We keep getting asked by upholstery and bag makers for a machine that sews several slippery layers without the top one creeping. So I want our own industrial needle-feed lockstitch head, single needle, with a bobbin winder that sits beside it on the table. Think 400 a year. Factory cost should stay under about €2,000, because the importers are close behind. We have a decent machine shop with turning, milling, grinding and sheet work. Around us are iron and light-metal foundries, forges, moulders, gear cutters, laser cutters, spring makers, hardeners and platers.

It has to drop into our existing power table. The cut-out takes a bed 505 x 178 mm with 14 mm corners. The table's two hinge hooks enter the rear edge 11 mm below the top, 65 and 405 mm from the left end, and need 10 mm holes. The drip pan is 110 mm below the bed's top. Drive is a clutch motor with a 13 mm V-belt, and the clutch slips at about 4 N·m on the head's shaft. The knee press pushes up from below. Needles are system 135x5. Two people must be able to lift the head in, so keep it under 35 kg.

For the sewing: stitches adjustable from 2 mm or less up to at least 4 mm, and 210 mm clear to the right of the needle. The foot should press with at least 30 N, adjustable, and leave 5 mm for the work when raised by hand. The thread must run free while the foot is up. Bobbins get changed all day, so that has to happen from above, without tipping the head. It must run at 2,000 stitches a minute all shift; 3,000 is what the big makers quote and I'd like it.

---

**What the head has to carry**

The hard loads come from the drive. At 4 N·m a 12 mm shaft sees 16 × 4000 / (π × 12³), about 12 N/mm² in plain torsion. The flats, the belt's bending and the set screws' grip still have to be worked out. Wear and play matter more. At 3,000 stitches a minute a rotary hook turning twice a stitch runs at 6,000 rev/min, and its point must pass a 0.9 mm needle about 0.1 mm away. The feed has to carry needle and cloth together, or the plies creep after all.

**Where the bobbin lies**

A hook on a horizontal shaft is simpler to drive, but its bobbin faces sideways under the bed and has to be reached from there. I stand the hook shaft upright, to the right of the needle, so the bobbin lies face up under a sliding plate. The plate moves 29.5 mm and uncovers everything out to 38 mm from the needle; the 22 mm bobbin ends at 31.6 mm. Sprung plungers brake this plate and the one left of the needle, and lift both as far as the 0.1 mm play of their dovetails allows: 0.1 × tan 60° = 0.17 mm. If they were as thick as their 3 mm groove is deep, they would stand that much proud of the bed, where cloth can catch. So they are 2.83 mm thick and come up flush.

The price is a right-angle drive. Crossed helical gears of 24 and 12 teeth, 45° helix, give exactly 2:1 at 25.5 mm centres. They touch at points, so both are case-hardened and run in oil.

The hook's axis is 20.55 mm from the needle: 20 for the hook, 0.45 for half the needle and 0.1 clearance. A guard on the hook stands 0.08 mm further out than the point, so a bent needle meets the guard first.

**Getting the drive down the column**

The upper and lower shafts are 201.6 mm apart. Two equal gears would each need that pitch diameter, and the lower one would reach 145 mm below the bed top, through the drip pan. A toothed belt would fit, but renewing it means drawing out both shafts. I use two 48-tooth steel gears, module 1.5, with a 90-tooth idler between them. The idler is phenolic laminate, to run quietly against steel. The lower gear reaches down to 81.5 mm, and the lowest screw heads of the sump cover to 93 mm.

**Moving needle and cloth together**

The needle bar must shift along the seam while it goes up and down. A frame sliding sideways needs two long guideways that must not jam. I hang the frame from one pivot 206 mm above the bed. At the longest stitch the needle's swing of 2.4 mm each way raises it only 2.4² / (2 × 206) = 0.014 mm. A crank of 17 mm radius gives a 34 mm stroke.

One eccentric with 1.9 mm throw feeds both needle and dog. It tilts a guide shaft about a movable pivot, and the shaft's lower end rocks a hollow shaft round the upper shaft. For each radian of that rocking the needle moves 44 × 206/94 = 96.4 mm and the dog 40/17 × 41 = 96.5 mm, so they agree by their lever lengths.

Screwing the pivot up or down sets the stitch. At the top the arms are 38 and 38 mm, and the stitch is 2 × 1.9 × 38/38 × 96.4/76 = 4.8 mm. At the bottom they are 18 and 58 mm, which gives 1.5 mm. The knob's M8 thread covers this in 16 turns, holds itself, and has a lock screw. A second eccentric on the lower shaft lifts the dog's middle to 1.3 mm above the throat plate.

**Foot and thread release**

The presser spring is 1.4 mm wire on a 10.1 mm mean diameter with 20 active coils: 80,000 × 1.4⁴ / (8 × 10.1³ × 20) = 1.86 N/mm. Fitted, it is 22.6 mm short of its free length, so it gives 42 N, and a screw on top of the head changes that. The hand lifter's cam raises the foot 7 mm and stays up past its highest point. Hand lifter and knee press both raise the same piece on the presser bar. That piece is linked to a shaft inside the arm, and a cam on this shaft pushes a pin through the tension post and takes the spring off the thread discs.

**Oil, and what the price allows**

A pump with pipes and lip seals would suit 3,000 stitches a minute, but the cost aim speaks against it. Instead there is a splash sump under the column, filled to 73 mm below the bed top, so the lower gear dips 8.5 mm. The feed shaft's underside is 6 mm above the oil, so plain bushes can take the shafts out of the sump. The hook gears have their own bath in a small iron saddle, and a wick in the hook shaft lifts oil to the upper bush and the race. Felt wicks feed the bushes under the bed outside the sump and the main shaft's front bushes, and the head is oiled by hand.

**Making 400 a year**

Bed and arm are separate grey-iron sand castings. As one piece, the column's room and the space under the bed would be hard to core and to bore. Tools for die casting would not pay at this number. The column has to be hollow for the gears anyway; solid, at roughly 130 × 140 × 180 mm, it would weigh more than 20 kg by itself. Walls are mostly 5.5 to 7.5 mm in the arm, and the bed plate is 9 mm. Both are bored in line, so the bushes share an axis. The covers of head, arm and column are sand-cast aluminium with 4 mm walls.

Most levers and links are flat, one thickness each, so they can be laser cut from C45 or bronze plate and then reamed in a jig; forgings would need dies for each. Most shafts and the needle and presser bars are ground from hardened shafting. Hook, bobbin case, dog, throat plate and sole are case-hardened, because thread or cloth rubs on them all day. Drilled thread eyes are countersunk from both sides, hardened and polished. Bushes are turned bronze, pressed in and reamed again. Standard screws, dowels, circlips, plugs, wicks, ball plungers and needles are bought.

**Putting it together**

The arm is built up first, with its large gears let in through the column's open foot. The hook unit is built in its saddle and bolted under the bed, and the lower shaft is passed through it. Feed dog and throat plate go on next, then the arm, on two dowels and four M6 bolts from below. The saddle's screw holes are 6 mm for M5, so the point can be set to the needle, and the hook is timed at the gear's hub outside the saddle. Sump cover, slides, thread parts and the other covers follow, then oil, the winder and a sewing test.

**Against the brief**

- No creep of the top layer: not shown yet. Needle and dog travel agree, but the foot still drags on the top ply, so slippery layers must be sewn first.
- Winder beside the head: met, its base stands 26 mm to the right of the bed.
- Table: met. The bed is 505 × 178 mm with 14 mm corners; the hinge holes are 10 mm, 340 mm apart and 11 mm down. The head hangs 93 mm below its top, over a pan at 110. The pulley has a 13 mm groove, the knee press pushes up on a bell crank under the bed, and the needle bar takes 135x5 needles.
- Mass: met, 29.5 kg.
- Stitch: met, 1.5 to 4.8 mm.
- Clear space: met. The column stands about 252 mm from the needle, but the knee lifter's rod behind the arm leaves 237 mm.
- Foot force: met, 42 N as set.
- Room under the raised foot: met with the needle up, when the dog lies below the plate. The sole's toe hangs about 1.2 mm, which leaves about 5.8 of the 7 mm.
- Thread free with the foot up: met, the spring lifts about 0.9 mm off the discs.
- Bobbin from above: met.
- 2,000 stitches a minute all shift: to be tested, once the hook gears' wear and the bushes' heat are worked out.
- 3,000: missed. I estimate that hand oiling limits the head to about 2,500. Going faster takes the pump, pipes and lip seals, drawn in and tested before release, and priced with the rest of the head against your €2,000: is the extra speed worth that to you?
- Cost: not costed; parts and hours must be priced against your €2,000 before release. Wicks instead of a pump, flat levers and sand castings serve it.

Weak spots remain. The plays of bar, frame and hook shaft may add up to about 0.16 mm, more than the point's 0.1 mm, so the guard has to take the difference. Either the fits get closer, or the needle's bending at the guard must be worked out. The hook keeps an estimated 31 g·mm of unbalance, which is 8.5 N at 5,000 rev/min and has to be balanced out. Without lip seals some oil may weep along the shafts; if it can reach the cloth, seals must go in. The knee linkage has no stop of its own, so the table's knee press must limit it: does yours stop before the foot is 8.2 mm up? If not, I must add a stop. The top cover has no finger lip and needs one. The model has no pump, pipes or lip seals. Guards for fingers, take-up lever and belt aren't in it yet either, and must be before anyone sews.

design.py (build123d, millimetres) builds the pieces and their assembly, and ends with product, the parts list, where each made piece names the folder of its shop programs. Part 1 of 4:

FILE: design.py
"""Single-needle, needle-feed lockstitch sewing head with its bobbin winder."""
from collections import namedtuple
from functools import cache
from math import acos, asin, atan2, cos, degrees, dist, hypot, pi, radians, sin, sqrt, tan

from build123d import *


# x and y count from the needle, z from the top of the bed
RIGHT, LEFT, BACK, FRONT, UP, DOWN = (Vector(v) for v in ((1, 0, 0), (-1, 0, 0), (0, 1, 0), (0, -1, 0), (0, 0, 1), (0, 0, -1)))

# Fits and stock sizes
PLAY, END, DRAFT, STOCK = 0.05, 0.1, 1.5, 2.5
FINE = 0.03  # play of all that guides the needle past the hook's point
TIGHT, TIGHT_TURNED, PIN_FIT = 0.03, 0.06, 0.01  # interference of ground and of turned seats; a dowel's hole is reamed under size
SHAFT, TUBE, BAR, PIN, LINK, LEVER = 12, 20, 8, 7, 6, 10
BUSH_D, ROCK_BUSH_D, BUSH_L, HOOK_BUSH_D, HOOK_BUSH_L, IDLER_BUSH_D = 15, 25, 20, 11, 10, 18
FLAT, WICK_D, PAPER_T = 0.5, 3, 0.5  # depth of a shaft's flat; felt cord; thin gaskets
PITCH = {1.6: 0.35, 2: 0.4, 2.5: 0.45, 3: 0.5, 4: 0.7, 5: 0.8, 6: 1, 8: 1.25, 10: 1, 12: 1}
SINK = {3: 6.8, 4: 9}

# Bed
BED_X, BED_Y, BED_T, BED_R = (-105, 400), (-78, 100), 9, 14
TRAY_X, TRAY_Y, TRAY_DEPTH = (87, 187), (-47, 55), 6
SLIDE_HALF, SLIDE_T, DOVETAIL, THROAT_HALF = 34, 3, 60, 8.5
SLIDE_PIN = (14, -17)  # stops the right slide
PLUNGERS = [(-70, 0), (70, 0)]  # brake the slides
FRONT_PLATE_X = (-39, 33)
FRONT_SCREWS = [(x, y) for x in (-32, 26) for y in (-71, -44)]
THROAT_SCREWS = [(0, -28.5), (0, 28.5)]
ATTACHMENT_HOLES = [(-52, -43), (51, -43), (151, -64)]
GAUGE, GAUGE_D, GAUGE_L = (232, -51), 14, 80
SUMP = [(214, -73), (388, -73), (388, 93), (252, 93), (252, -4), (214, -4)]
SUMP_Z, SUMP_WALL, GASKET_T, SUMP_COVER_T = -86, 8, 1, 3
BED_Z = GASKET_T + SUMP_COVER_T + 3.1 - SUMP_Z  # the sump screws' heads are lowest
SUMP_SCREWS = [(218, -58), (260, -69), (320, -69), (374, -69), (384, 10), (374, 89), (320, 89), (266, 89), (256, 10), (228, -8)]
ARM_BOLTS = [(x, y) for x in (282, 371) for y in (-55, 75)]
ARM_DOWELS, DRAIN = [(282, -66), (371, 86)], (345, 93, -78)
TABLE_HINGES, TABLE_HINGE_Z = (-40, 300), -11  # sockets for the table's hinge hooks

# Arm
MID, FACE_X, HEAD_Z, TOP_Z, WALL = 10, -22, 68, 222.5, 6
FLANK_R, FLANK_Z, FLANK_HALF, SHOULDER_R = 184, 143, 43, 11
HEAD_LINE = [(-40, HEAD_Z), (23, HEAD_Z, 5), (60, 116, 200), (90, 158, 45), (170, 177, 300), (290, 181)]  # x, z, corner radius
BELLY_LINE = [(20, 75), (72, 113, 75), (280, 113)]
COLUMN = [(-6, 251, 387, 87, 32), (8, 253, 386, 83.5, 39), (28, 255, 385, 80.5, 52), (53, 256, 385, 77.5, 62), (80, 256, 385, 73, 63), (105, 255, 385, 68, 57),
          (130, 254, 385, 63, 45), (156, 254, 385, 57, 34), (178, 254, 384, 49.5, 30), (196, 254, 382, 41, 28), (214, 254, 377, 29, 24)]  # z, left, right, half width, rear corner
BULGE = [(70, 272, -56), (100, 264, -61), (128, 243, -61), (160, 224, -60), (196, 216, -59)]  # z, left end, front
BULGE_Z = 192
HAUNCH = [(214, 35, 116, 14), (232, 38.5, 113.5, 16), (246, 42, 109.5, 19), (258, 46, 102, 22), (272, 50, 88, 25)]  # x, half width, lowest z, corner
SEAM_X, SEAM_Z, SEAM_TILT = 50, 187, 3.5
SEAM = Pos(SEAM_X, MID, SEAM_Z) * Rot(0, -SEAM_TILT, 0)
COVER_SPLIT, COVER_END, COVER_WALL = 194, 324, 4  # along the seam
COVER_SCREWS, COVER_BOSS = [(203, -16), (203, 16), (310, 0)], (18, 18, 8)
HINGE_Y, HINGE_Z, JOINT_Y, HINGE_LUGS, HINGE_LUG, LID_OPEN = 47, -7, 41.5, (35, 150), 12, 80.5
COVER_LATCH, COVER_LATCH_FREE = (110, -12, 16), -3  # its boss in the top cover and its preload in degrees
COVER_LATCH_T, COVER_LATCH_R, COVER_LATCH_W, COVER_LATCH_LEGS = 0.5, 2, 10, [(7, 0), (25, 64), (6.5, 130)]  # each leg's length and direction
FACE_SCREWS, FACE_COVER_T = [(14, 206), (14, 84)], 9
RIB_LINE = [(FACE_X - STOCK, 173), (126, 181), (126, 176)]
TAKE_UP_SLOT, LIFTER_SLOT, KNEE_SLOT = (10, 141, 207, 6, -12, -37), (0, 84, 140.2, 6.2, 41, 71), (228, 160, 178.8, 10, 38, 54)  # x, from z, to z, width, inner and outer y
KEY_HOLE, FILLER_Y = (29, 165), 74  # for the crank's screws; the filler at the column's back lets a key reach the strap's screw

# Needle and take-up
MAIN, CRANK_R, NEEDLE_LINK_L = (0, 156), 17, 48
CRANK_X, CRANK_T = 21, 12
CRANK_PIN, WRIST = (0, MAIN[1] + CRANK_R), (0, MAIN[1] + CRANK_R - NEEDLE_LINK_L)
NEEDLE_LINK_X = CRANK_X - END - LINK
PIVOT, FRAME_T, FRAME_PIN, ROCK_PIN = (0, 206), 12, (-15, 112), (4, 112)
NEEDLE_BAR_Z, NEEDLE_BAR_L, NEEDLE_SEAT, NEEDLE_D = 46, 138, 8, 0.9
TAKE_UP, TAKE_UP_X, TAKE_UP_EYE, TAIL_D, TAIL_OFF, TAIL_L = (8, 187), 7.5, (-48, 194), 4, 7.5, 60
SLEEVE_OFF = 12.5  # the tail passes the crank pin further off than the stud, so that the lever rises only once the loop is round the case
TAIL_X, TAIL_TURN = 11, degrees(atan2(CRANK_PIN[1] - TAKE_UP[1], CRANK_PIN[0] - TAKE_UP[0]) + asin((SLEEVE_OFF - TAIL_OFF) / dist(CRANK_PIN, TAKE_UP)))
STUD_L, TAKE_UP_T = 39, 2.5
CHEEK_X, KEEPER_T, KEEPER_TOP, KEEPER_SCREW = (FRAME_T + FINE) / 2, 3, 78, (14, 73.4)  # the frame's foot runs between a cheek and a keeper

# Feed and stitch regulator
TUBE_X = (CRANK_X + CRANK_T + END, 275 - END)
FEED_LEVER_X, FEED_ROD_X = TUBE_X[1] - LEVER, TUBE_X[1] + END
THROW, JOURNAL_D, JOURNAL_L, COLLAR_L = 1.9, 20, 15, 9
GUIDE_X, GUIDE_Y, GUIDE_Z, LEVER_Z, GUIDE_HALF = 283, -20, 114, 80, 8
KNOB, KNOB_GROOVE_Z, KNOB_PAD_Z, STITCH_RANGE, CONNECTION_T = (294, -42), 181, 188, (-16, 4), 12
LOCK_PAD_L, STRAP_SCREW_Z = 5.1, 135
RING_Z, RING_T = COLLAR_L + LINK + 2 * END, 1.2  # groove for a DIN 471 ring, which guides the lift link and so the dog
REGULATOR_PIN, REGULATOR_PIN_Z = (301, -30.5), 79  # keeps the connection from turning under the feed's thrust
LOCATOR_WAY = RIGHT.rotate(Axis.Z, -55)
LOCATOR = Vector(*KNOB, KNOB_GROOVE_Z) + LOCATOR_WAY * 18.3  # head of the screw that runs in the knob's groove
FEED_SHAFT, ROD_Y, ROCKER_PIN, LIFT_PIN = (57, -61), 40, (57, -20), (-25.5, -22)
FEED_BAR_X, DOG_Z, DOG_TOP, DOG_HALF = -8.5, -9.7, -1.3, (3.5, 11.25)
DOG_WEB_X, DOG_ROOF_Z, DOG_HOLE = -1.7, -3, (0, -0.75)  # the dog is open toward the hook, so that the loop leaves its hole above the case
DOG_SCREWS, DOG_PITCH = [(FEED_BAR_X + LINK / 2, y) for y in (-15, 15)], 1.5
ROCKER_X, LIFT_LINK_X = FEED_BAR_X + LINK + END, FEED_BAR_X - END - LINK

# Gears and hook
LOWER, MODULE, GEAR_TEETH, IDLER_TEETH, GEAR_X, GEAR_T, BACKLASH = (-25.5, -44), 1.5, 48, 90, 346, 12, 0.1
HOOK_MODULE, HOOK_GEAR_TEETH, PINION_TEETH, HELIX, HOOK_GEAR_T, PINION_T = 1, 24, 12, 45, 10, 10
HOOK_GEAR_HUB, HOOK_GEAR_HUB_D, PINION_HUB, PINION_SPIN, IDLER_STUD_D = 19, 24, 7, 180 / PINION_TEETH, 16
CENTRES = MODULE * (GEAR_TEETH + IDLER_TEETH) / 2
SPAN = Vector(LOWER) - Vector(MAIN)
IDLER = tuple(Vector(MAIN) + SPAN.normalized().rotate(Axis.Z, degrees(acos(SPAN.length / 2 / CENTRES))) * CENTRES)[:2]
HOOK_R, HOOK_TOP, HOOK_FOOT, HOOK_GAP, RACE_R, CASE_R, CASE_TOP, CASE_FLOOR = 20, -10.5, -28.8, 0.1, 16.3, 15, -7.2, -16.5
HOOK_X, LOOP_ANGLE = HOOK_R + HOOK_GAP + NEEDLE_D / 2, 206  # the point meets the needle at this crank angle
HOOK_SPIN = 2 * LOOP_ANGLE - 180
RIM_R, GUARD_R, GUARD_Z = HOOK_R - 0.5, HOOK_R + 0.08, -13.4  # the rim leaves room for the thread; the guard meets the needle under its eye, before the point can
RETAINER_T, RETAINER_SCREWS = 1, [(17.7 * cos(radians(a)), 17.7 * sin(radians(a))) for a in (95, 175, 255)]
SADDLE_X, SADDLE_Z, SADDLE_FLANGE, SADDLE_WALL, SADDLE_COVER_T = (HOOK_X - 16, HOOK_X + 10.5), -16, 17, 5.5, 2
SADDLE_SCREWS, SADDLE_COVER_SCREWS, OILER = [(HOOK_X + x, -57) for x in (-10, 4.5)], [(-44.5, -29), (-42, -66), (-6, -75.5), (30, -75.5), (30, -34)], (HOOK_X + 6, 21)
HOOK_BUSH_Z, HOOK_SHAFT_L, HOOK_WICK_L = (HOOK_FOOT - END - HOOK_BUSH_L, -66.1), 46.5, 42
OPENER_THROW, OPENER_ANGLE = 2.4, 320  # the opener has turned the case furthest at this crank angle, as the loop passes its finger
OPENER_PIN = tuple(Vector(OPENER_THROW, 0).rotate(Axis.Z, 180 + 2 * OPENER_ANGLE))[:2]
OPENER, OPENER_D, OPENER_Z, OPENER_LEG, OPENER_BEND, OPENER_GAP = (OPENER_PIN[0], 24), 3, -5.2, 12, 6, 0.3  # from the hook's axis
FORK_Z = HOOK_BUSH_Z[1] - 2 * END - LINK
BOBBIN_D, BOBBIN_L, SPINDLE = 22, 9, 6
BOBBIN_LATCH_Z, BOBBIN_LATCH_T, HEEL, BALL_D, LATCH_WELL_Z = -7.1, 2, 1.3, 2, -16
END_BUSH_X, PLUG_L = 367, 4
LOWER_BUSH_X = (LIFT_LINK_X - 2 * END - COLLAR_L - BUSH_L, HOOK_X + HOOK_GEAR_T / 2 + HOOK_GEAR_HUB + END, 212, END_BUSH_X)
FEED_BUSH_X = (ROCKER_X + LEVER + END, FEED_LEVER_X - END - BUSH_L)
ROCK_BUSH_X = (TUBE_X[0] + LEVER + END, FEED_LEVER_X - END - BUSH_L)
# Wicks from below in the bushes outside the sump, and one from the top to the main shaft's front bushes
OILED = [(x + BUSH_L / 2, *line) for x, line in ((LOWER_BUSH_X[0], LOWER), (LOWER_BUSH_X[1], LOWER), (FEED_BUSH_X[0], FEED_SHAFT))]
MAIN_WICK_X, HEAD_OIL_HOLES = ROCK_BUSH_X[0] + BUSH_L / 2, [(0, PIVOT[0]), (TAIL_X, MID)]
WHEEL_X, WHEEL_R, PULLEY_R = END_BUSH_X + BUSH_L + END, 59, 47

# Presser and its lifters
PRESSER_Y, PRESSER_Z, PRESSER_L, FOOT_SCREW_Z, FOOT_FLAT, FOOT_FLAT_L = 23.5, 22, 200, 34, 2.5, 23
SOLE_PIN, SHANK_T, REGULATOR_Z = (8, 5.5), 11, 200
SOLE_TILT = (-10, 5)  # stopped by the shank's nose and heel
BAR_LIFT_Z, BAR_LIFT_T, LOST_MOTION, PRESSER_GUIDE_T, PRESSER_LIFT = 111, 12, 1.6, 8, 8.2
PRESSER_GUIDE_Z = BAR_LIFT_Z + BAR_LIFT_T + LOST_MOTION
GUIDE_SCREW_WAY = BACK.rotate(Axis.Z, 55)
HAND_LIFTER, LIFTER_TURN, STOP_D, STOP_R, STOP_AT = (62, 100), 135, 4, 8.5, 55
LIFTER, LIFTER_END, LIFTER_FOOT, KNEE_TOP = (35, 172), (14.5, 168), (14.5, 117), (68, 178)
LIFTER_LINK_X, KNEE_LEVER_X, KNEE_LEVER_T = -6 - END - LINK, 224, 8
LIFTER_X = LIFTER_LINK_X - END - LINK
RELEASE_X, RELEASE_PIN_L, RELEASE_RISE = 64, 32, 0.045  # the release arm's cam rises so much a degree
RETURN_WIRE, RETURN_R, RETURN_TURNS, RETURN_PITCH, RETURN_LEGS, RETURN_FREE = 1, 4.9, 5.25, 1.1, (5, 14, 13.1, 2), -60  # toe, leg, tail and the toe's bend
CROSS_PINS = (LIFTER_X + LINK / 2, KNEE_LEVER_X + KNEE_LEVER_T / 2, RELEASE_X + 16.6)  # the last keeps the return spring's toe in its hole
KNEE_THREADS = (8, 16)
KNEE_X, KNEE_D, KNEE_BEND, KNEE_LEG, KNEE_END_Z, BELL, KNEE_FOOT, BELL_X = 240, 5, 8, 23, -27, (38, -26), (68, -20), 235

# Thread path
BRACKET_Y, BRACKET_T, PAD_Y = -40, 2, -34
BRACKET_SCREWS, TENSION, CHECK = [(42, 183), (24, 129)], (66, 149), (15, 109)
POST_COLLAR, DISC_T, TENSION_SPRING_L, BARREL_L = 2, 2.5, 10, 17
CHECK_WIRE, CHECK_R, CHECK_TURNS, CHECK_PITCH, CHECK_FREE = 0.6, 8, 2.5, 0.65, -20
CHECK_LEG, CHECK_ARM, CHECK_SPIN = (3.7, 2, 1.2), (12.5, 1.5, 290), -107.5  # leg, toe and their bend; arm, its eye's radius and angle
CHECK_STOP = tuple(Vector(CHECK) + Vector(-CHECK_R - 1.3, -9).rotate(Axis.Z, CHECK_SPIN))[:2]  # the check spring rests on this pin, preloaded
THREAD_PIN = (CHECK[0] - 14.5, CHECK[1] - 4)  # the thread goes from the spring's eye down round this pin
EYELET_T, EYELET_R, WASHER_T, POST_SLIT_W, POST_SLIT_Z, POST_L = 0.5, 16, 1, 1.6, 4.5, 26
WASHER_OUT = EYELET_T + POST_COLLAR + DISC_T + 1
RELEASE_PIN_Y = BRACKET_Y - BRACKET_T - WASHER_OUT + 0.2 + RELEASE_PIN_L  # its inner end; it leaves the washer free while the foot is down
THREAD_GUIDE, THREAD_GUIDE_T = (-5, 119), 1

# Winder
WINDER_X, WINDER_BASE_X, WINDER_BASE_Y, WINDER_BASE_T = 478, (426, 488), (-124, -40, 42), 4
WINDER_AXIS, WINDER_PIVOT, WINDER_HEEL = (-74, 60), (-74, 13), -54
LATCH, TOGGLE, TOGGLE_FOOT, LATCH_STOP, LATCH_TURN = (-116, 54), (-100, 49), (-80, 42), 10, 25
WINDER_PULLEY_X, WINDER_SLEEVE_X = 408, 428
WINDER_FRAME_SCREWS, WINDER_SCREWS = (-110, -70), [(440, -106), (440, -58)]
WINDER_ARM_X, WINDER_BOBBIN_X, CLIP_GROOVE = WINDER_X - END - LINK, 482.6, 0.75
TRIP_ANGLE, TRIP_R, FINGER_R = -110, 5, 16  # from the spindle: the trip screw's tip and the finger that it is set in
WINDER_POST, WINDER_BRACKET_T = (15, 44), 2
WINDER_BRACKET_SCREWS = [(WINDER_BOBBIN_X - 13, WINDER_POST[0] + y) for y in (-3, 17)]

# A hole made in a jig: plain, reamed or tapped; "grips" is the point on the shaft that a set screw in it bears on
Bore = namedtuple("Bore", "at along d depth kind blind sink grips", defaults=("drill", False, 0, None))


def rel(point, origin, *rest):
    return (point[0] - origin[0], point[1] - origin[1], *rest)


def turned(*outline):
    """A round piece from its (radius, z) outline; a third number rounds that corner."""
    with BuildPart() as piece:
        with BuildSketch(Plane.XZ):
            add(shape(*outline))
        revolve(axis=Axis.Z)
    return piece.part


def shape(*corners):
    """A polygon; a third number rounds that corner."""
    with BuildSketch() as sketch:
        with BuildLine():
            Polyline([c[:2] for c in corners], close=True)
        make_face()
        for corner in corners:
            if len(corner) > 2:
                fillet(sketch.vertices().sort_by_distance((*corner[:2], 0))[0], corner[2])
    return sketch.sketch if sketch.face().normal_at().Z > 0 else Sketch([-sketch.face()])


def oblong(xs, ys, r=0):
    return shape(*[(xs[i], ys[j], r)[:3 if r else 2] for i, j in ((0, 0), (1, 0), (1, 1), (0, 1))])


def web(*eyes):
    """Round eyes (x, y, radius), each joined to the next by tangents."""
    with BuildSketch() as sketch:
        for x, y, r in eyes:
            with Locations((x, y)):
                Circle(r)
        for a, b in zip(eyes, eyes[1:]):
            way, lean = atan2(b[1] - a[1], b[0] - a[0]), acos((a[2] - b[2]) / hypot(*rel(b, a)))
            add(shape(*[(x + r * cos(way + s * lean), y + r * sin(way + s * lean)) for (x, y, r), s in ((a, -1), (b, -1), (b, 1), (a, 1))]))
    return sketch.sketch


def plate(thickness, *outlines, less=(), plane=Plane.XY, taper=0):
    with BuildPart() as piece:
        with BuildSketch(plane):
            add(outlines)
            for window in less:
                add(window, mode=Mode.SUBTRACT)
        extrude(amount=thickness, taper=taper)
    return piece.part


def block(xs, ys, zs, r=0):
    return plate(zs[1] - zs[0], oblong(xs, ys, r), plane=Plane.XY.offset(zs[0]))


def rod(d, length):
    return turned((0, 0), (d / 2 - 0.4, 0), (d / 2, 0.4), (d / 2, length - 0.4), (d / 2 - 0.4, length), (0, length))


def sleeve(bore, d, length):
    return turned((bore / 2, 0), (d / 2 - 0.4, 0), (d / 2, 0.4), (d / 2, length - 0.4), (d / 2 - 0.4, length), (bore / 2, length))


def arc_slot(radius, start, turn, width):
    with BuildSketch() as sketch:
        SlotArc(Edge.make_circle(radius, start_angle=start, end_angle=start + turn), width)
    return sketch.sketch


def hollow_of(bore):
    r, z = bore.d / 2, bore.depth
    outline = [(0, 0), (bore.sink / 2, 0), (r, bore.sink / 2 - r), (r, z)] if bore.sink else [(0, 0), (r, 0), (r, z)]
    if bore.kind == "tap" and bore.blind:
        r, z = r - PITCH[bore.d] / 2, z + 2 * PITCH[bore.d]
        outline += [(r, bore.depth), (r, z)]
    return Plane(bore.at, z_dir=bore.along) * turned(*outline, (0, z + 0.6 * r * bore.blind))


def drilled(blank, *bores):
    """The blank with its holes; both stay with the piece for the shop."""
    with BuildPart() as piece:
        add(blank)
        add([hollow_of(bore) for bore in bores], mode=Mode.SUBTRACT)
    piece.part.blank, piece.part.bores = blank, bores
    return piece.part


def eye(at, d, thickness, kind="ream", sink=0):
    return Bore((*at[:2], thickness), DOWN, d, thickness, kind, sink=sink)


def grub(centre, way, shaft, outer, d, flat=0):
    """A set screw's hole, from the radius outer to the shaft or its flat."""
    return Bore(Vector(centre) + way * outer, -way, d, outer - shaft / 2 + d / 2, "tap", grips=Vector(centre) + way * ((shaft - PLAY) / 2 - flat))


def oil_hole(centre, way, bore, outer, d=2):
    return Bore(Vector(centre) + way * outer, -way, d, outer - bore / 2 + d / 2)


def thread_eye(at, way, d, thickness):
    """A hole that is countersunk from both sides, for the thread to run through."""
    return [Bore(Vector(at) + way * thickness * k, way * (1 - 2 * k), d, thickness, sink=d + 0.6 * thickness) for k in (0, 1)]


def flatted(blank, *flats, bores=()):
    """A shaft with flats toward x, each from one z to another."""
    r = blank.bounding_box().max.X
    with BuildPart() as shaft:
        add(blank)
        for zs in flats:
            add(block((r - FLAT, 2 * r), (-r, r), zs), mode=Mode.SUBTRACT)
    piece = drilled(shaft.part, *bores)
    piece.blank, piece.flats = blank, flats
    return piece


def polar(radius, angle, centre=(0, 0)):
    return (centre[0] + radius * cos(radians(angle)), centre[1] + radius * sin(radians(angle)))


def toothed(module, teeth, width, helix=0):
    """Involute teeth of 20 degrees; one points along x in the middle of the width."""
    pitch_r = module * teeth / 2 / cos(radians(helix))
    pressure = atan2(tan(radians(20)), cos(radians(helix)))
    base, root, tip = pitch_r * cos(pressure), pitch_r - 1.25 * module, pitch_r + module
    involute = lambda r: tan(acos(base / r)) - acos(base / r)
    half = lambda r: degrees(pi / 2 / teeth - BACKLASH / 2 / pitch_r + involute(pitch_r) - involute(max(r, base)))
    twist = degrees(width * tan(radians(helix)) / pitch_r)
    a = -twist / 2
    with BuildLine() as tooth:
        rise, fall = ([polar(r, a + side * half(r)) for r in (root, pitch_r, tip)] for side in (-1, 1))
        ThreePointArc(*rise)
        ThreePointArc(rise[2], polar(tip, a), fall[2])
        ThreePointArc(*fall[::-1])
        ThreePointArc(fall[0], polar(root, a + 180 / teeth), polar(root, a + 360 / teeth - half(root)))
    face = Face(Wire([edge.rotate(Axis.Z, 360 * k / teeth) for k in range(teeth) for edge in tooth.edges()]))
    return Solid.extrude_linear_with_rotation(face, (0, 0, 0), (0, 0, width), twist) if helix else plate(width, face)


# Castings
def flank(z, inset=0):
    """Half the arm's width at this height."""
    return sqrt((FLANK_R - inset) ** 2 - (z - FLANK_Z) ** 2) - FLANK_R + FLANK_HALF

def barrel(inset=0, low=HEAD_Z - 8, corner=4):
    """The section of head and arm, about the parting."""
    top = TOP_Z - inset
    foot, shoulder = (flank(low, inset), low), (flank(top - 0.7, inset), top - 0.7)
    with BuildSketch() as section:
        with BuildLine():
            Line((0, low), foot)
            ThreePointArc(foot, (FLANK_HALF - inset, FLANK_Z), shoulder)
            Line(shoulder, (0, top))
            mirror(about=Plane.YZ)
        make_face()
        fillet([v for v in section.vertices() if abs(v.X) > 1 and v.Y > FLANK_Z], max(SHOULDER_R - inset, 5))
        fillet([v for v in section.vertices() if abs(v.X) > 1 and v.Y < low + 1], corner)
    return section.sketch


def beam(xs, *sizes):
    return plate(xs[1] - xs[0], barrel(*sizes), plane=Plane((xs[0], MID, 0), x_dir=BACK, z_dir=RIGHT))


def drawn(outline, reach, taper=DRAFT):
    """An x-z outline drawn to both sides of the arm's parting, with draft."""
    with BuildPart() as piece:
        with BuildSketch(Plane.XZ.offset(-MID)):
            add(outline)
        extrude(amount=reach, taper=taper, both=True)
    return piece.part


def pad(outline, y0, y1, taper=3):
    """A raised x-z outline that narrows from y0 to y1."""
    piece = plate(abs(y1 - y0), outline, plane=Plane.XZ.offset(-y0), taper=taper)
    return piece if y1 < y0 else piece.mirror(Plane.XZ.offset(-y0))


def swept_body(line, inset, radius):
    """The barrel above a line of the side view, with its lower edges rounded."""
    with BuildPart() as piece:
        add(beam((line[0][0] + 4, line[-1][0] - 4), inset))
        add(drawn(shape(*line, (line[-1][0], 240), (line[0][0], 240)), 50), mode=Mode.INTERSECT)
        under = [f for f in piece.faces() if f.normal_at().Z < -0.1 and abs(f.normal_at().Y) < 0.1]
        fillet([e for f in under for e in f.edges() if min(abs(v.Y - MID) for v in e.vertices()) > 10], radius)
    return piece.part


def column(inset=0):
    with BuildPart() as piece:
        for z, x0, x1, half, rear in COLUMN:
            x0, x1, half = x0 + inset, x1 - inset, half - inset * (1.15 if z > MAIN[1] else 1)
            lean, left, right = half * tan(radians(DRAFT)), min(32, rear) - inset, 16 - inset
            with BuildSketch(Plane.XY.offset(z)):
                add(shape((x0, MID), (x0 + lean, MID - half, left), (x1 - lean, MID - half, right), (x1, MID), (x1 - lean, MID + half, right), (x0 + lean, MID + half, rear - inset)))
        loft()
    return piece.part


def bulge():
    """The swelling that carries the stitch knob."""
    with BuildPart() as piece:
        for z, x0, y in BULGE:
            with BuildSketch(Plane.XY.offset(z)):
                with BuildLine():
                    Bezier((x0, -22), (x0 * 0.4 + KNOB[0] * 0.6, -28), (x0 * 0.25 + KNOB[0] * 0.75 - 6, y), (KNOB[0], y))
                    Bezier((KNOB[0], y), (KNOB[0] + 16, y), (KNOB[0] + 24, y + 14), (KNOB[0] + 27, -22))
                    Polyline((KNOB[0] + 27, -22), (KNOB[0] + 27, -10), (x0, -10), (x0, -22))
                make_face()
        loft()
        split(bisect_by=Plane((*KNOB, BULGE_Z), z_dir=UP.rotate(Axis.X, DRAFT)), keep=Keep.BOTTOM)
    return piece.part


def haunch():
    """Blends the arm's belly into the column."""
    with BuildPart() as piece:
        for x, half, low, r in HAUNCH:
            with BuildSketch(Plane.YZ.offset(x)):
                add(shape((MID, low), (MID + half, low + 1, r), (MID + half, 165, r), (MID, 166), (MID - half, 165, r), (MID - half, low + 1, r)))
        loft()
    return piece.part


def seam_z(x):
    return SEAM_Z + (x - SEAM_X) * tan(radians(SEAM_TILT))


@cache
def arm_body():
    with BuildPart() as arm:
        add(swept_body(HEAD_LINE, 0, 4))
        add(swept_body(BELLY_LINE, 2, 15))
        add(column())
        add(haunch())
        add(bulge())
        (x0, z0), (x1, z1), (_, z2) = RIB_LINE
        rib = shape((x0, z0), (x1 - 2, z1), (x1 - 2, z2), (x1, z2), (x1, z1 + 2), (x0, z0 + 2))
        add(pad(rib, -24, -36, 0) & beam((-30, 130), -1.2))
        add(pad(oblong((-5, 21), (127, 201), 5), -18, -40, 8) & beam((-30, 30), -3))  # round the take-up slot
        for x, z in (*BRACKET_SCREWS, THREAD_GUIDE):
            add(pad(web((x, z, 6.5)), -25, PAD_Y - 1.5, 8))
        add(pad(oblong((1, 15), (HAND_LIFTER[1] - 14, HAND_LIFTER[1] + 14), 3), 42, HAND_LIFTER[0] + 8.5, DRAFT))
        add(pad(web((GUIDE_X, STRAP_SCREW_Z, 10)), 55, FILLER_Y))
        for u in HINGE_LUGS:
            add(SEAM * pad(oblong((u - HINGE_LUG / 2, u + HINGE_LUG / 2), (HINGE_Z - 7, 4), 2), 30, HINGE_Y + 6, DRAFT))
    return arm.part


@cache
def arm_rooms():
    # The hollows of the head and of arm and column
    along = lambda x0, x1, *outlines: plate(x1 - x0, *outlines, plane=Plane.YZ.offset(x0))
    with BuildPart() as head:
        add(beam((-36, 45), WALL, HEAD_Z + 7, 5))
        add(drawn(shape((-40, 70), (17, 70), (45.5, 104), (45.5, 178), (35, 178), (35, 199), (15, 199), (15, 230), (-40, 230)), 50, 0), mode=Mode.INTERSECT)
        add(block((-40, 9), (10, 50), (60, 90), 4), mode=Mode.SUBTRACT)
        add(along(-40, -9, web((*FACE_SCREWS[0], 5.5), (FACE_SCREWS[0][0] + 2, 220, 7))), mode=Mode.SUBTRACT)
        add(along(FRAME_T / 2 - 1.5, 20, web((*PIVOT, 6.5), (0, 220, 8))), mode=Mode.SUBTRACT)
        add(plate(20, web((0, PRESSER_Y, 10)), plane=Plane.XY.offset(208)), mode=Mode.SUBTRACT)
    with BuildPart() as room:
        add(column(WALL))
        split(bisect_by=Plane.XY.offset(195.5), keep=Keep.BOTTOM)
        add(block((KNOB[0] - 14, KNOB[0] + 14), (-53.5, -20), (88, 130), 10))
        add(block((268, 352), (MID - 25, MID + 25), (190, 216), 8))
        top, foot = (GUIDE_Z + STITCH_RANGE[1] + CONNECTION_T / 2, GUIDE_Z + STITCH_RANGE[0] - CONNECTION_T / 2)
        for z0, z1 in ((top, 200), (foot - 14, foot)):
            add(plate(z1 - z0, web((*KNOB, 10), (KNOB[0], -64, 15)), plane=Plane.XY.offset(z0)), mode=Mode.SUBTRACT)
        for z in (top, foot - 13):
            add(plate(13, web((*KNOB, 10), (*REGULATOR_PIN, 7)), plane=Plane.XY.offset(z)), mode=Mode.SUBTRACT)
        add(along(250, 263.5, web((*MAIN, 19), (*LIFTER, 10), (MID, 215, 40))), mode=Mode.SUBTRACT)
        add(along(END_BUSH_X + 1, 390, web((*MAIN, 13))), mode=Mode.SUBTRACT)
        add(along(GEAR_X + 15, 390, web((*IDLER, 14))), mode=Mode.SUBTRACT)
        for x, y in ARM_BOLTS:
            add(plate(34, web((x, y, 9), (x, MID + (y - MID) * 1.3, 9)), plane=Plane.XY.offset(-10)), mode=Mode.SUBTRACT)
        add(beam((62, 241), 7.5, 120, 12))
    return head.part, room.part


def arm_faces(stock=0):
    """What lies beyond the arm's machined faces: head, seam and foot."""
    return [oblong((-60, FACE_X - stock), (HEAD_Z - 12, TOP_Z + 12)),
            shape((SEAM_X + stock, SEAM_Z + stock), (395, seam_z(395) + stock), (395, 245), (seam_x(245) + stock, 245)),
            oblong((240, 398), (-35, -stock))]


def seam_x(z):
    return SEAM_X - (z - SEAM_Z) * tan(radians(SEAM_TILT))


NEEDLE_GAP = oblong((FACE_X - 8, CHEEK_X), (-12.5, 9.5)) + [web((CHEEK_X - 2.1, y, 3.2)) for y in (-10.4, 7.4)]
KEEPER_SEAT = oblong((FACE_X - 8, -CHEEK_X), (0, 21.5), 3.2)
PIVOT_SEAT = oblong((-9, 8), (PIVOT[1] - 12, PIVOT[1] + 9), 5)


@cache
def make_arm():
    with BuildPart() as arm:
        add(arm_body())
        add(arm_rooms(), mode=Mode.SUBTRACT)
        add([drawn(face, 100, 0) for face in arm_faces()], mode=Mode.SUBTRACT)
        add(plate(16, NEEDLE_GAP, plane=Plane.XY.offset(HEAD_Z - 2)), mode=Mode.SUBTRACT)
        add(plate(-12, KEEPER_SEAT, plane=Plane.XY.offset(KEEPER_TOP)), mode=Mode.SUBTRACT)
        add(plate(4, PIVOT_SEAT, plane=Plane.YZ.offset(FRAME_T / 2 + END - 4)), mode=Mode.SUBTRACT)
        for x, z0, z1, width, *ys in (TAKE_UP_SLOT, LIFTER_SLOT, KNEE_SLOT):
            add(pad(web((x, z0, width / 2), (x, z1, width / 2)), *ys, 0), mode=Mode.SUBTRACT)
        for x, z in (*BRACKET_SCREWS, THREAD_GUIDE):
            add(pad(web((x, z, 6)), PAD_Y, -42, 0), mode=Mode.SUBTRACT)
    on_seam = lambda *p: (SEAM * Pos(*p)).position
    lengthways, downward = RIGHT.rotate(Axis.Y, -SEAM_TILT), DOWN.rotate(Axis.Y, -SEAM_TILT)
    studs = [(24, *PIVOT), (41, *TAKE_UP)]
    stud_screws = [Bore((x, MID + FLANK_HALF, z), FRONT, 5.5, MID + FLANK_HALF - y - 17, blind=True) for x, y, z in studs] + [grub(p, BACK, BAR, 17, 5) for p in studs]
    return drilled(
        arm.part,
        Bore((40, *MAIN), RIGHT, ROCK_BUSH_D, 226, "ream"), Bore((END_BUSH_X - 3, *MAIN), RIGHT, BUSH_D, BUSH_L + 4, "ream"),
        Bore((387, *IDLER), LEFT, IDLER_STUD_D, 28, "ream"), *[Bore((x, *LIFTER), RIGHT, BAR, 30, "ream") for x in (40, 236)],
        Bore((FRAME_T / 2, *PIVOT), RIGHT, BAR, 30, "ream", True), Bore((34, *TAKE_UP), RIGHT, BAR, 13, "ream", True),
        Bore((0, PRESSER_Y, HEAD_Z - 1), UP, BAR, 25, "ream"), Bore((0, PRESSER_Y, TOP_Z + 1), DOWN, 12, 17, "tap"),
        Bore((*KNOB, BULGE_Z + 1), DOWN, SHAFT, 118, "ream"),
        Bore(LOCATOR, -LOCATOR_WAY, 4, 14, "tap", sink=SINK[4]), *stud_screws,
        Bore((LINK / 2 + END, *HAND_LIFTER), RIGHT, 5, 13, "tap"), Bore((LINK / 2 + END, *polar(STOP_R, STOP_AT, HAND_LIFTER)), RIGHT, STOP_D - PIN_FIT, 13, "ream"),
        Bore((KEY_HOLE[0], -34, KEY_HOLE[1]), BACK, 5, 10), Bore((TUBE_X[0] + LEVER / 2, MID + FLANK_HALF, MAIN[1]), FRONT, 7, 9), Bore((GUIDE_X, FILLER_Y, STRAP_SCREW_Z), FRONT, 10, 16, "tap"),
        *[Bore((*p, TOP_Z), DOWN, 3, 8) for p in HEAD_OIL_HOLES], oil_hole((MAIN_WICK_X, *MAIN), UP, ROCK_BUSH_D, seam_z(MAIN_WICK_X + 2) - MAIN[1], WICK_D),
        Bore((TENSION[0], MID - FLANK_HALF, TENSION[1]), BACK, 2.2, 10), *[Bore((*p, 0), UP, 6 + 2 * PIN_FIT, 10, "ream", True) for p in ARM_DOWELS],
        Bore((-CHEEK_X, *KEEPER_SCREW), RIGHT, 3, 6.5, "tap", True), Bore((*REGULATOR_PIN, REGULATOR_PIN_Z - 2), UP, 6 - PIN_FIT, 62, "ream"),
        *[Bore((FACE_X, *p), RIGHT, 4, 8, "tap", True) for p in FACE_SCREWS],
        *[Bore((x, PAD_Y, z), BACK, 4, 8, "tap", z > FLANK_Z) for x, z in BRACKET_SCREWS],
        Bore((THREAD_GUIDE[0], PAD_Y, THREAD_GUIDE[1]), BACK, 3, 10, "tap"),
        *[Bore((x, y, 0), UP, 6, 14, "tap", True) for x, y in ARM_BOLTS],
        *[Bore(on_seam(u, v, 0), downward, 4, 12, "tap", True) for u, v in COVER_SCREWS],
        *[Bore(on_seam(u + s * (HINGE_LUG / 2 + 1), HINGE_Y, HINGE_Z), lengthways * -s, 4 - PIN_FIT, HINGE_LUG + 2, "ream") for u, s in zip(HINGE_LUGS, (-1, 1))])


def sump_outline(inset=0):
    return offset(shape(*[(*p, 14) for p in SUMP[:4]], (*SUMP[4], 6), (*SUMP[5], 14)), -inset) if inset else shape(*[(*p, 14) for p in SUMP[:4]], (*SUMP[4], 6), (*SUMP[5], 14))


def hanging(outline, depth, taper=DRAFT):
    """A lug or wall under the bed: the outline is its tip, and it grows toward the plate."""
    return plate(depth - BED_T + 1, outline, plane=Plane.XY.offset(-depth), taper=-taper)


@cache
def bed_casting():
    parting = Plane.XY.offset(1 - BED_T)
    with BuildPart() as bed:
        add(hanging(sump_outline(), STOCK - SUMP_Z, 1))
        add(plate(SUMP_Z - STOCK + BED_T, sump_outline(SUMP_WALL + 1.4), plane=Plane.XY.offset(-BED_T), taper=-1), mode=Mode.SUBTRACT)
        add(plate(BED_T - 1 + STOCK, oblong(BED_X, BED_Y, BED_R), plane=parting, taper=DRAFT))
        add(plate(-1, oblong(BED_X, BED_Y, BED_R), plane=parting, taper=DRAFT))
        for window in (shape((-45, -23, 6), (45, -23, 6), (45, 29, 6), (9, 29, 3), (7, 23, 3), (-45, 23, 6)), oblong((268, 364), (-45, 60), 6)):  # for the hook and the gears
            for depth in (20, -7):
                add(plate(depth, window, plane=parting, taper=-2), mode=Mode.SUBTRACT)
        for xs, ys in (((-96, 218), (-70, -64)), ((-96, 256), (86, 92)), ((-97, -91), (-69, 91))):  # ribs
            add(hanging(oblong(xs, ys, 2), 26, 3))
        add(hanging(oblong((TRAY_X[0] + 3, TRAY_X[1] - 3), (TRAY_Y[0] + 3, TRAY_Y[1] - 3), 6), TRAY_DEPTH + 7, 45))
        for (y, z), bushes in ((LOWER, LOWER_BUSH_X), (FEED_SHAFT, FEED_BUSH_X)):
            for x in bushes:
                add(hanging(oblong((x + 2.5, x + BUSH_L - 2.5), (y - 11.5, y + 11.5), 3), 12 - z))
        add(hanging(oblong((218, LOWER_BUSH_X[2] + BUSH_L - 2.5), (-22, -8)), 12 - LOWER[1]))
        add(hanging(oblong(SADDLE_X, (-67, -48), 3), 1.5 - SADDLE_Z, 5))
        for x in TABLE_HINGES:
            add(hanging(oblong((x - 10, x + 10), (BED_Y[1] - 18, BED_Y[1] - 0.8), 3), 9 - TABLE_HINGE_Z))
        add(hanging(oblong((BELL_X - 1.5, 256), (BELL[0] - 8, BELL[0] + 8), 3), 8 - BELL[1]))
        add(plate(TRAY_DEPTH + 4, oblong((TRAY_X[0] + 9, TRAY_X[1] - 9), (TRAY_Y[0] + 9, TRAY_Y[1] - 9), 2), plane=Plane.XY.offset(-TRAY_DEPTH), taper=-55), mode=Mode.SUBTRACT)
    return bed.part


def dovetail(xs, play=0, low=0):
    """Its top lies this much lower than the bed's."""
    half, foot = (SLIDE_HALF - play + z / tan(radians(DOVETAIL)) for z in (low, SLIDE_T))
    return plate(xs[1] - xs[0], shape((-foot, -SLIDE_T), (foot, -SLIDE_T), (half, -low), (-half, -low)), plane=Plane.YZ.offset(xs[0]))


FRONT_RECESS = oblong(FRONT_PLATE_X, (BED_Y[0] - 10, 6 - SLIDE_HALF), 4)
SADDLE_SEAT = oblong((SADDLE_X[0] - 8, SADDLE_X[1] + 8), (-62.8, -38), 6)
BELL_SEAT = oblong((BELL_X - 14, BELL_X), (BELL[0] - 16, BELL[0] + 16), 6)


@cache
def make_bed():
    with BuildPart() as bed:
        add(bed_casting())
        split(bisect_by=Plane.XY, keep=Keep.BOTTOM)
        split(bisect_by=Plane.XY.offset(SUMP_Z), keep=Keep.TOP)
        add(dovetail((BED_X[0] - 1, TRAY_X[0] + 12)), mode=Mode.SUBTRACT)
        add(plate(-SLIDE_T, FRONT_RECESS), mode=Mode.SUBTRACT)
        add(plate(-70, SADDLE_SEAT, plane=Plane.XY.offset(SADDLE_Z)), mode=Mode.SUBTRACT)
        add(plate(-30, BELL_SEAT, plane=Plane.XY.offset(-BED_T - 1)), mode=Mode.SUBTRACT)
    return drilled(
        bed.part,
        *[Bore((x - 3, *line), RIGHT, BUSH_D, BUSH_L + 6, "ream") for line, bushes in ((LOWER, LOWER_BUSH_X), (FEED_SHAFT, FEED_BUSH_X)) for x in bushes],
        Bore((BELL_X, *BELL), RIGHT, 5, 8, "tap", True), Bore((*GAUGE, 0), DOWN, GAUGE_D + 0.2, BED_T), Bore((KNEE_X, KNEE_TOP[0], 0), DOWN, 9, BED_T),
        *[Bore((*p, 0), DOWN, 6.6, BED_T) for p in ARM_BOLTS], *[Bore((*p, 0), DOWN, 6 - PIN_FIT, 8.5, "ream", True) for p in ARM_DOWELS],
        *[Bore((x, BED_Y[1], TABLE_HINGE_Z), FRONT, 10, 12, blind=True) for x in TABLE_HINGES], Bore(Vector(DRAIN) + BACK, FRONT, 10, SUMP_WALL + 3, "tap"),
        *[oil_hole(p, DOWN, BUSH_D, 12, WICK_D) for p in OILED],
        *[Bore((*p, 0), DOWN, 4, BED_T, "tap") for p in ATTACHMENT_HOLES[:2]], Bore((*ATTACHMENT_HOLES[2], 0), DOWN, 4, 6, "tap", True),
        *[Bore((*p, -SLIDE_T), DOWN, 3, BED_T - SLIDE_T, "tap") for p in FRONT_SCREWS + THROAT_SCREWS],
        *[Bore((*p, -SLIDE_T), DOWN, 5, BED_T - SLIDE_T, "tap") for p in PLUNGERS],
        *[Bore((*p, SADDLE_Z), UP, 5, 9, "tap", True) for p in SADDLE_SCREWS],
        *[Bore((*p, SUMP_Z), UP, 4, 8, "tap", True) for p in SUMP_SCREWS])


def cover_body(rows, inset=0, below=STOCK):
    """A top cover along the seam, through rows (place, share of the full width, share of the full height)."""
    with BuildPart() as piece:
        for u, wide, high in rows:
            z = seam_z(SEAM_X + u)
            half, top = flank(z) * wide - inset, (TOP_Z - z) * high - inset
            r, lean = min(SHOULDER_R - inset, 0.6 * top), 0.33 * top
            with BuildSketch(Plane.YZ.offset(u)):
                add(shape((-half - 0.33 * below, -below), (half + 0.33 * below, -below), (half - lean, top - 0.6, r), (0, top), (lean - half, top - 0.6, r)))
        loft()
    return piece.part

@cache
def top_cover_casting():
    """Its body and its hollow."""
    ends = lambda u0, u1, taper: plate(50, oblong((u0, u1), (-60, 60)), plane=Plane.XY.offset(-STOCK - 1), taper=taper)
    rows = [(-2, 1, 1), (COVER_SPLIT + 2, 1, 1)]
    with BuildPart() as cover:
        add(cover_body(rows) & ends(0.5, COVER_SPLIT - 0.5, DRAFT))
        add(cover_body(rows, -2) & ends(0.5, 7, DRAFT))  # bead
        for u in (HINGE_LUGS[0] - HINGE_LUG + 0.5, HINGE_LUGS[1] + HINGE_LUG - 0.5):  # hinge ears
            y, z = HINGE_Y, HINGE_Z
            ear = shape((30, -STOCK), (JOINT_Y, -STOCK), (JOINT_Y + 0.3, z - 5, 4.5), (y + 6, z - 8, 1), (y + 6.5, -STOCK), (y + 5, 6, 4), (30, 8))
            sides = extrude(Plane.XY.offset(-STOCK) * oblong((u - 5, u + 5), (20, 70)), 20, taper=DRAFT, both=True, mode=Mode.PRIVATE)
            add(plate(12, ear, plane=Plane.YZ.offset(u - 6)) & sides)
    boss = plate(20, web((*COVER_LATCH[:2], 4.5)), plane=Plane.XY.offset(COVER_LATCH[2]), taper=-3)
    return cover.part, (cover_body(rows, COVER_WALL, 4) & ends(6, COVER_SPLIT - 5, 2)) - boss


@cache
def make_top_cover():
    body, hollow = top_cover_casting()
    with BuildPart() as cover:
        add(body - hollow)
        add(block((-5, COVER_SPLIT + 5), (-50, JOINT_Y), (-20, 0)), mode=Mode.SUBTRACT)
    return drilled(cover.part, *[Bore((u + s * (HINGE_LUG + 5), HINGE_Y, HINGE_Z), LEFT * s, 4.1, 11) for u, s in zip(HINGE_LUGS, (-1, 1))], Bore(COVER_LATCH, UP, 3, 6.5, "tap", True))


COVER_LATCH_FOOT = oblong((-COVER_LATCH_W / 2, COVER_LATCH_W / 2), (-4, 0))


@cache
def make_cover_latch():
    """A leaf whose knee snaps under the arm's front wall."""
    corners = [(0, COVER_LATCH_T / 2)]
    for length, angle in COVER_LATCH_LEGS:
        corners.append(polar(length, angle, corners[-1]))
    with BuildPart() as leaf:
        with BuildLine(Plane.YZ):
            FilletPolyline(corners, radius=COVER_LATCH_R + COVER_LATCH_T / 2)
        with BuildSketch(Plane.XZ):
            Rectangle(COVER_LATCH_W, COVER_LATCH_T, align=(Align.CENTER, Align.MIN))
        sweep()
        add(plate(COVER_LATCH_T, COVER_LATCH_FOOT))
        Cylinder(1.7, 2, mode=Mode.SUBTRACT)
    return leaf.part


COLUMN_COVER_ROWS = [(COVER_SPLIT - 2, 1, 1), (220, 1, 1), (248, 1, 1), (272, 1, 1), (290, 0.96, 0.95), (304, 0.85, 0.8), (315, 0.64, 0.54), (COVER_END + 1, 0.25, 0.16)]


@cache
def column_cover_casting():
    ends = lambda u0, u1: plate(50, oblong((u0, u1), (-60, 60)), plane=Plane.XY.offset(-STOCK - 1), taper=2)
    return cover_body(COLUMN_COVER_ROWS) & ends(COVER_SPLIT + 0.3, COVER_END), cover_body(COLUMN_COVER_ROWS[:6], COVER_WALL, 4) & ends(COVER_SPLIT + 16, 300)


@cache
def make_column_cover():
    body, hollow = column_cover_casting()
    with BuildPart() as cover:
        add(body - hollow)
        split(bisect_by=Plane.XY)
        for (u, v), z in zip(COVER_SCREWS, COVER_BOSS):
            add(plate(10, web((u, v, 5.5)), plane=Plane.XY.offset(z)), mode=Mode.SUBTRACT)
    return drilled(cover.part, *[eye(p, 4.5, z, "drill") for p, z in zip(COVER_SCREWS, COVER_BOSS)])


@cache
def make_cover_gasket():
    side = [(min(max(u, COVER_SPLIT + 0.5), COVER_END - 0.5), flank(seam_z(SEAM_X + u)) * wide) for u, wide, _ in COLUMN_COVER_ROWS]
    return plate(PAPER_T, shape(*side, *[(u, -v) for u, v in side[::-1]]), less=[oblong((218, 300), (-23, 23), 8), *[web((*p, 2.25)) for p in COVER_SCREWS]])


def face_body(inset=0, start=-STOCK):
    with BuildPart() as piece:
        for share, step in ((0, -0.1), (0.35, 0.3), (0.62, 1.5), (0.83, 4), (0.95, 7.5), (1, 12)):
            with BuildSketch(Plane.XY.offset(start + (FACE_COVER_T - inset - start) * share)):
                add(barrel(inset + step, HEAD_Z + 0.5 + inset + step / 2))
        loft()
    return piece.part


FACE_HOLES = [(MID - y, z) for y, z in FACE_SCREWS]


@cache
def head_cover_casting():
    with BuildPart() as cover:
        add(face_body())
        add(face_body(-1.2) & plate(FACE_COVER_T, oblong((-50, 50), (RIB_LINE[0][1] - 9, RIB_LINE[0][1] + 1)), plane=Plane.XY.offset(-STOCK), taper=3))  # finger grips
    bosses = [plate(20, web((x, z, 6), (x, z + 20 * (1 if z > FLANK_Z else -1), 7)), plane=Plane.XY.offset(-5), taper=-3) for x, z in FACE_HOLES]
    return cover.part, face_body(4, -STOCK - 1) - bosses


@cache
def make_head_cover():
    body, hollow = head_cover_casting()
    return drilled(split(body - hollow, Plane.XY), *[eye(p, 4.5, FACE_COVER_T, "drill", SINK[4]) for p in FACE_HOLES])


def threaded(piece, *threads):
    """Notes the piece's outer threads: diameter, z of the tip, z of the end."""
    piece.threads = threads
    return piece


def screwed_end(d, tip, shoulder, pitches=1.6):
    """The outline of a thread from its tip to a shoulder, with chamfer and relief."""
    way, depth = (1 if shoulder > tip else -1), 0.65 * PITCH[d]
    relief = shoulder - way * pitches * PITCH[d]
    return [(d / 2 - depth, tip), (d / 2, tip + way * depth), (d / 2, relief), (d / 2 - depth, relief), (d / 2 - depth, shoulder)]


@cache
def make_upper_shaft():
    length, gear_z = WHEEL_X + 50 - CRANK_X, GEAR_X - CRANK_X
    return flatted(rod(SHAFT - PLAY, length), (-1, CRANK_T - 1), (gear_z - 11, gear_z + 1), (WHEEL_X - CRANK_X + 1, length + 1))


@cache
def make_lower_shaft():
    gear_z = GEAR_X - LOWER_BUSH_X[0]
    return flatted(rod(SHAFT - PLAY, END_BUSH_X + BUSH_L - PLUG_L - LOWER_BUSH_X[0]), (gear_z - 11, gear_z + 1))


@cache
def make_feed_shaft():
    return rod(SHAFT - PLAY, FEED_LEVER_X + LEVER - ROCKER_X)


@cache
def make_hollow_shaft():
    """Oil from the wick above it runs along the main shaft to both its bushes."""
    r, seat, length = (TUBE - PLAY) / 2, BUSH_D / 2, TUBE_X[1] - TUBE_X[0]
    blank = turned((seat, 0), (r - 0.4, 0), (r, 0.4), (r, length - 0.4), (r - 0.4, length), (seat, length), (seat, length - BUSH_L - 1), (7, length - BUSH_L - 1), (7, BUSH_L + 1), (seat, BUSH_L + 1))
    return drilled(blank, oil_hole((0, 0, MAIN_WICK_X - TUBE_X[0] + 0.5), BACK, 14, TUBE / 2, 2.5))


@cache
def make_lifter_shaft():
    return drilled(rod(BAR - PLAY, 262 - LIFTER_X), *[Bore((0, BAR / 2, x - LIFTER_X), FRONT, 3 - PIN_FIT, BAR, "ream") for x in CROSS_PINS])


@cache
def make_guide_shaft():
    return rod(BAR - PLAY, 96)


HOOK_SHAFT_PIN, HOOK_SHAFT_PIN_L = web((*tuple(Vector(OPENER_PIN).rotate(Axis.Z, -PINION_SPIN))[:2], (OPENER_D - PLAY) / 2)), 4


@cache
def make_hook_shaft():
    foot = HOOK_BUSH_Z[1]
    with BuildPart() as shaft:
        add(turned((0, 0), ((BAR - FINE) / 2, 0), ((BAR - FINE) / 2, HOOK_SHAFT_L - 0.4), ((BAR - FINE) / 2 - 0.4, HOOK_SHAFT_L), (0, HOOK_SHAFT_L)))
        add(plate(-HOOK_SHAFT_PIN_L, HOOK_SHAFT_PIN))
    return flatted(shaft.part, (HOOK_BUSH_L + 0.5, 2 + HOOK_BUSH_L + PINION_HUB), (HOOK_FOOT - foot + 0.5, HOOK_SHAFT_L + 1),
                   bores=[Bore((0, 0, HOOK_SHAFT_L), DOWN, WICK_D, HOOK_WICK_L, blind=True), Bore((0, 0, 0), UP, 1.5, 6), oil_hole((0, 0, HOOK_BUSH_Z[0] + HOOK_BUSH_L / 2 - foot), LEFT, WICK_D, BAR / 2, 1.5)])


CRANK_PIN_X, CRANK_WICK_L = 7, 13


@cache
def make_crank_pin():
    """Its wick carries oil from the take-up's sleeve to the needle link."""
    length = CRANK_X + CRANK_T - CRANK_PIN_X
    return flatted(rod(BAR - PLAY, length), (length - CRANK_T + 2, length + 1),
                   bores=[Bore((0, 0, 0), UP, WICK_D, CRANK_WICK_L, blind=True), *[oil_hole((0, 0, x - CRANK_PIN_X), LEFT, WICK_D, BAR / 2, 1.5) for x in (TAIL_X, NEEDLE_LINK_X + LINK / 2)]])


@cache
def make_frame_pin():
    seat, r, length = (PIN + TIGHT) / 2, (PIN - PLAY) / 2, TUBE_X[0] - END + FRAME_T / 2
    return turned((0, 0), (seat - 0.4, 0), (seat, 0.4), (seat, FRAME_T), (r, FRAME_T + 0.5), (r, length - 0.4), (r - 0.4, length), (0, length))


@cache
def make_regulating_shaft():
    return drilled(rod(SHAFT - PLAY, 90), Bore((0, 0, 90), DOWN, 8, 34, "tap", True))


@cache
def make_needle_bar():
    return drilled(rod(BAR - FINE, NEEDLE_BAR_L), Bore((0, 0, 0), UP, 2.05, NEEDLE_SEAT, blind=True), Bore((BAR / 2, 0, 6), LEFT, 2.5, 4, "tap"), Bore((0, -BAR / 2, 12), BACK, 2.5, BAR, "tap"))


@cache
def make_presser_bar():
    with BuildPart() as bar:
        add(rod(BAR - PLAY, PRESSER_L))
        add(block((-5, 5), (FOOT_FLAT, 5), (-1, FOOT_FLAT_L)), mode=Mode.SUBTRACT)  # the foot's seat
    return drilled(bar.part, Bore((0, FOOT_FLAT, FOOT_SCREW_Z - PRESSER_Z), FRONT, 3, FOOT_FLAT + BAR / 2, "tap"))


# Bushes close up as they are pressed in and are reamed in line once more; they are drawn at that size
@cache
def make_bush():
    return drilled(sleeve(SHAFT, BUSH_D + TIGHT_TURNED, BUSH_L), oil_hole((0, 0, BUSH_L / 2), FRONT, SHAFT, BUSH_D / 2 + END, WICK_D))


@cache
def make_idler_bush():
    """Knurled, to stay in the laminate."""
    return sleeve(SHAFT, IDLER_BUSH_D + TIGHT_TURNED, BUSH_L)


@cache
def make_rock_bush():
    return drilled(sleeve(TUBE, ROCK_BUSH_D + TIGHT_TURNED, BUSH_L), oil_hole((0, 0, BUSH_L / 2), BACK, TUBE, ROCK_BUSH_D / 2 + END, WICK_D))


@cache
def make_hook_bush():
    return sleeve(BAR, HOOK_BUSH_D + TIGHT, HOOK_BUSH_L)


@cache
def make_stud():
    r = (BAR - PLAY) / 2
    return turned((0, -1.2), (5.2, -1.2), (5.5, -0.9), (5.5, 0), (r, 0), (r, STUD_L - 0.4), (r - 0.4, STUD_L), (0, STUD_L))


@cache
def make_idler_stud():
    r, seat = (SHAFT - PLAY) / 2, (IDLER_STUD_D + TIGHT) / 2
    return turned((0, -3), (r - 0.4, -3), (r, -2.6), (r, -1.25), (4.5, -1.25), (4.5, -0.1), (r, -0.1), (r, BUSH_L + END), (seat - 0.4, BUSH_L + END), (seat, BUSH_L + 0.5), (seat, 45), (seat - 0.4, 45.4), (0, 45.4))


SCREW_SLOT, SCREW_SLOT_Z = oblong((-7, 7), (-0.6, 0.6)), LINK + 1.4


def pivot_screw_round():
    r, head = (PIN - PLAY) / 2, LINK + 2 * END
    return turned((0, -LINK), *screwed_end(5, -LINK, 0, 1.25), (r, 0), (r, head), (5, head), (5, head + 2), (4.6, head + 2.4), (0, head + 2.4))


@cache
def make_pivot_screw():
    """The links' shoulder screw, tightened on its shoulder at z = 0 and set with thread lock."""
    with BuildPart() as piece:
        add(pivot_screw_round())
        add(plate(2, SCREW_SLOT, plane=Plane.XY.offset(SCREW_SLOT_Z)), mode=Mode.SUBTRACT)
    return threaded(piece.part, (5, -LINK, -1.1))


# Drive: the gears
@cache
def make_handwheel():
    length = 60
    wheel = turned((SHAFT / 2, 0), (17, 0), (18, 1), (18, 11), (PULLEY_R - 1, 11), (PULLEY_R, 12), (PULLEY_R, 21), (36, 25), (36, 30), (PULLEY_R, 34),  # 13 mm V-belt
                   (PULLEY_R, 38), (WHEEL_R - 3, 46), (WHEEL_R, 50, 4), (WHEEL_R, length, 4), (SHAFT / 2, length))
    return drilled(wheel, grub((0, 0, 5.5), RIGHT, SHAFT, 18, 6, FLAT), grub((0, 0, 5.5), BACK, SHAFT, 18, 6))
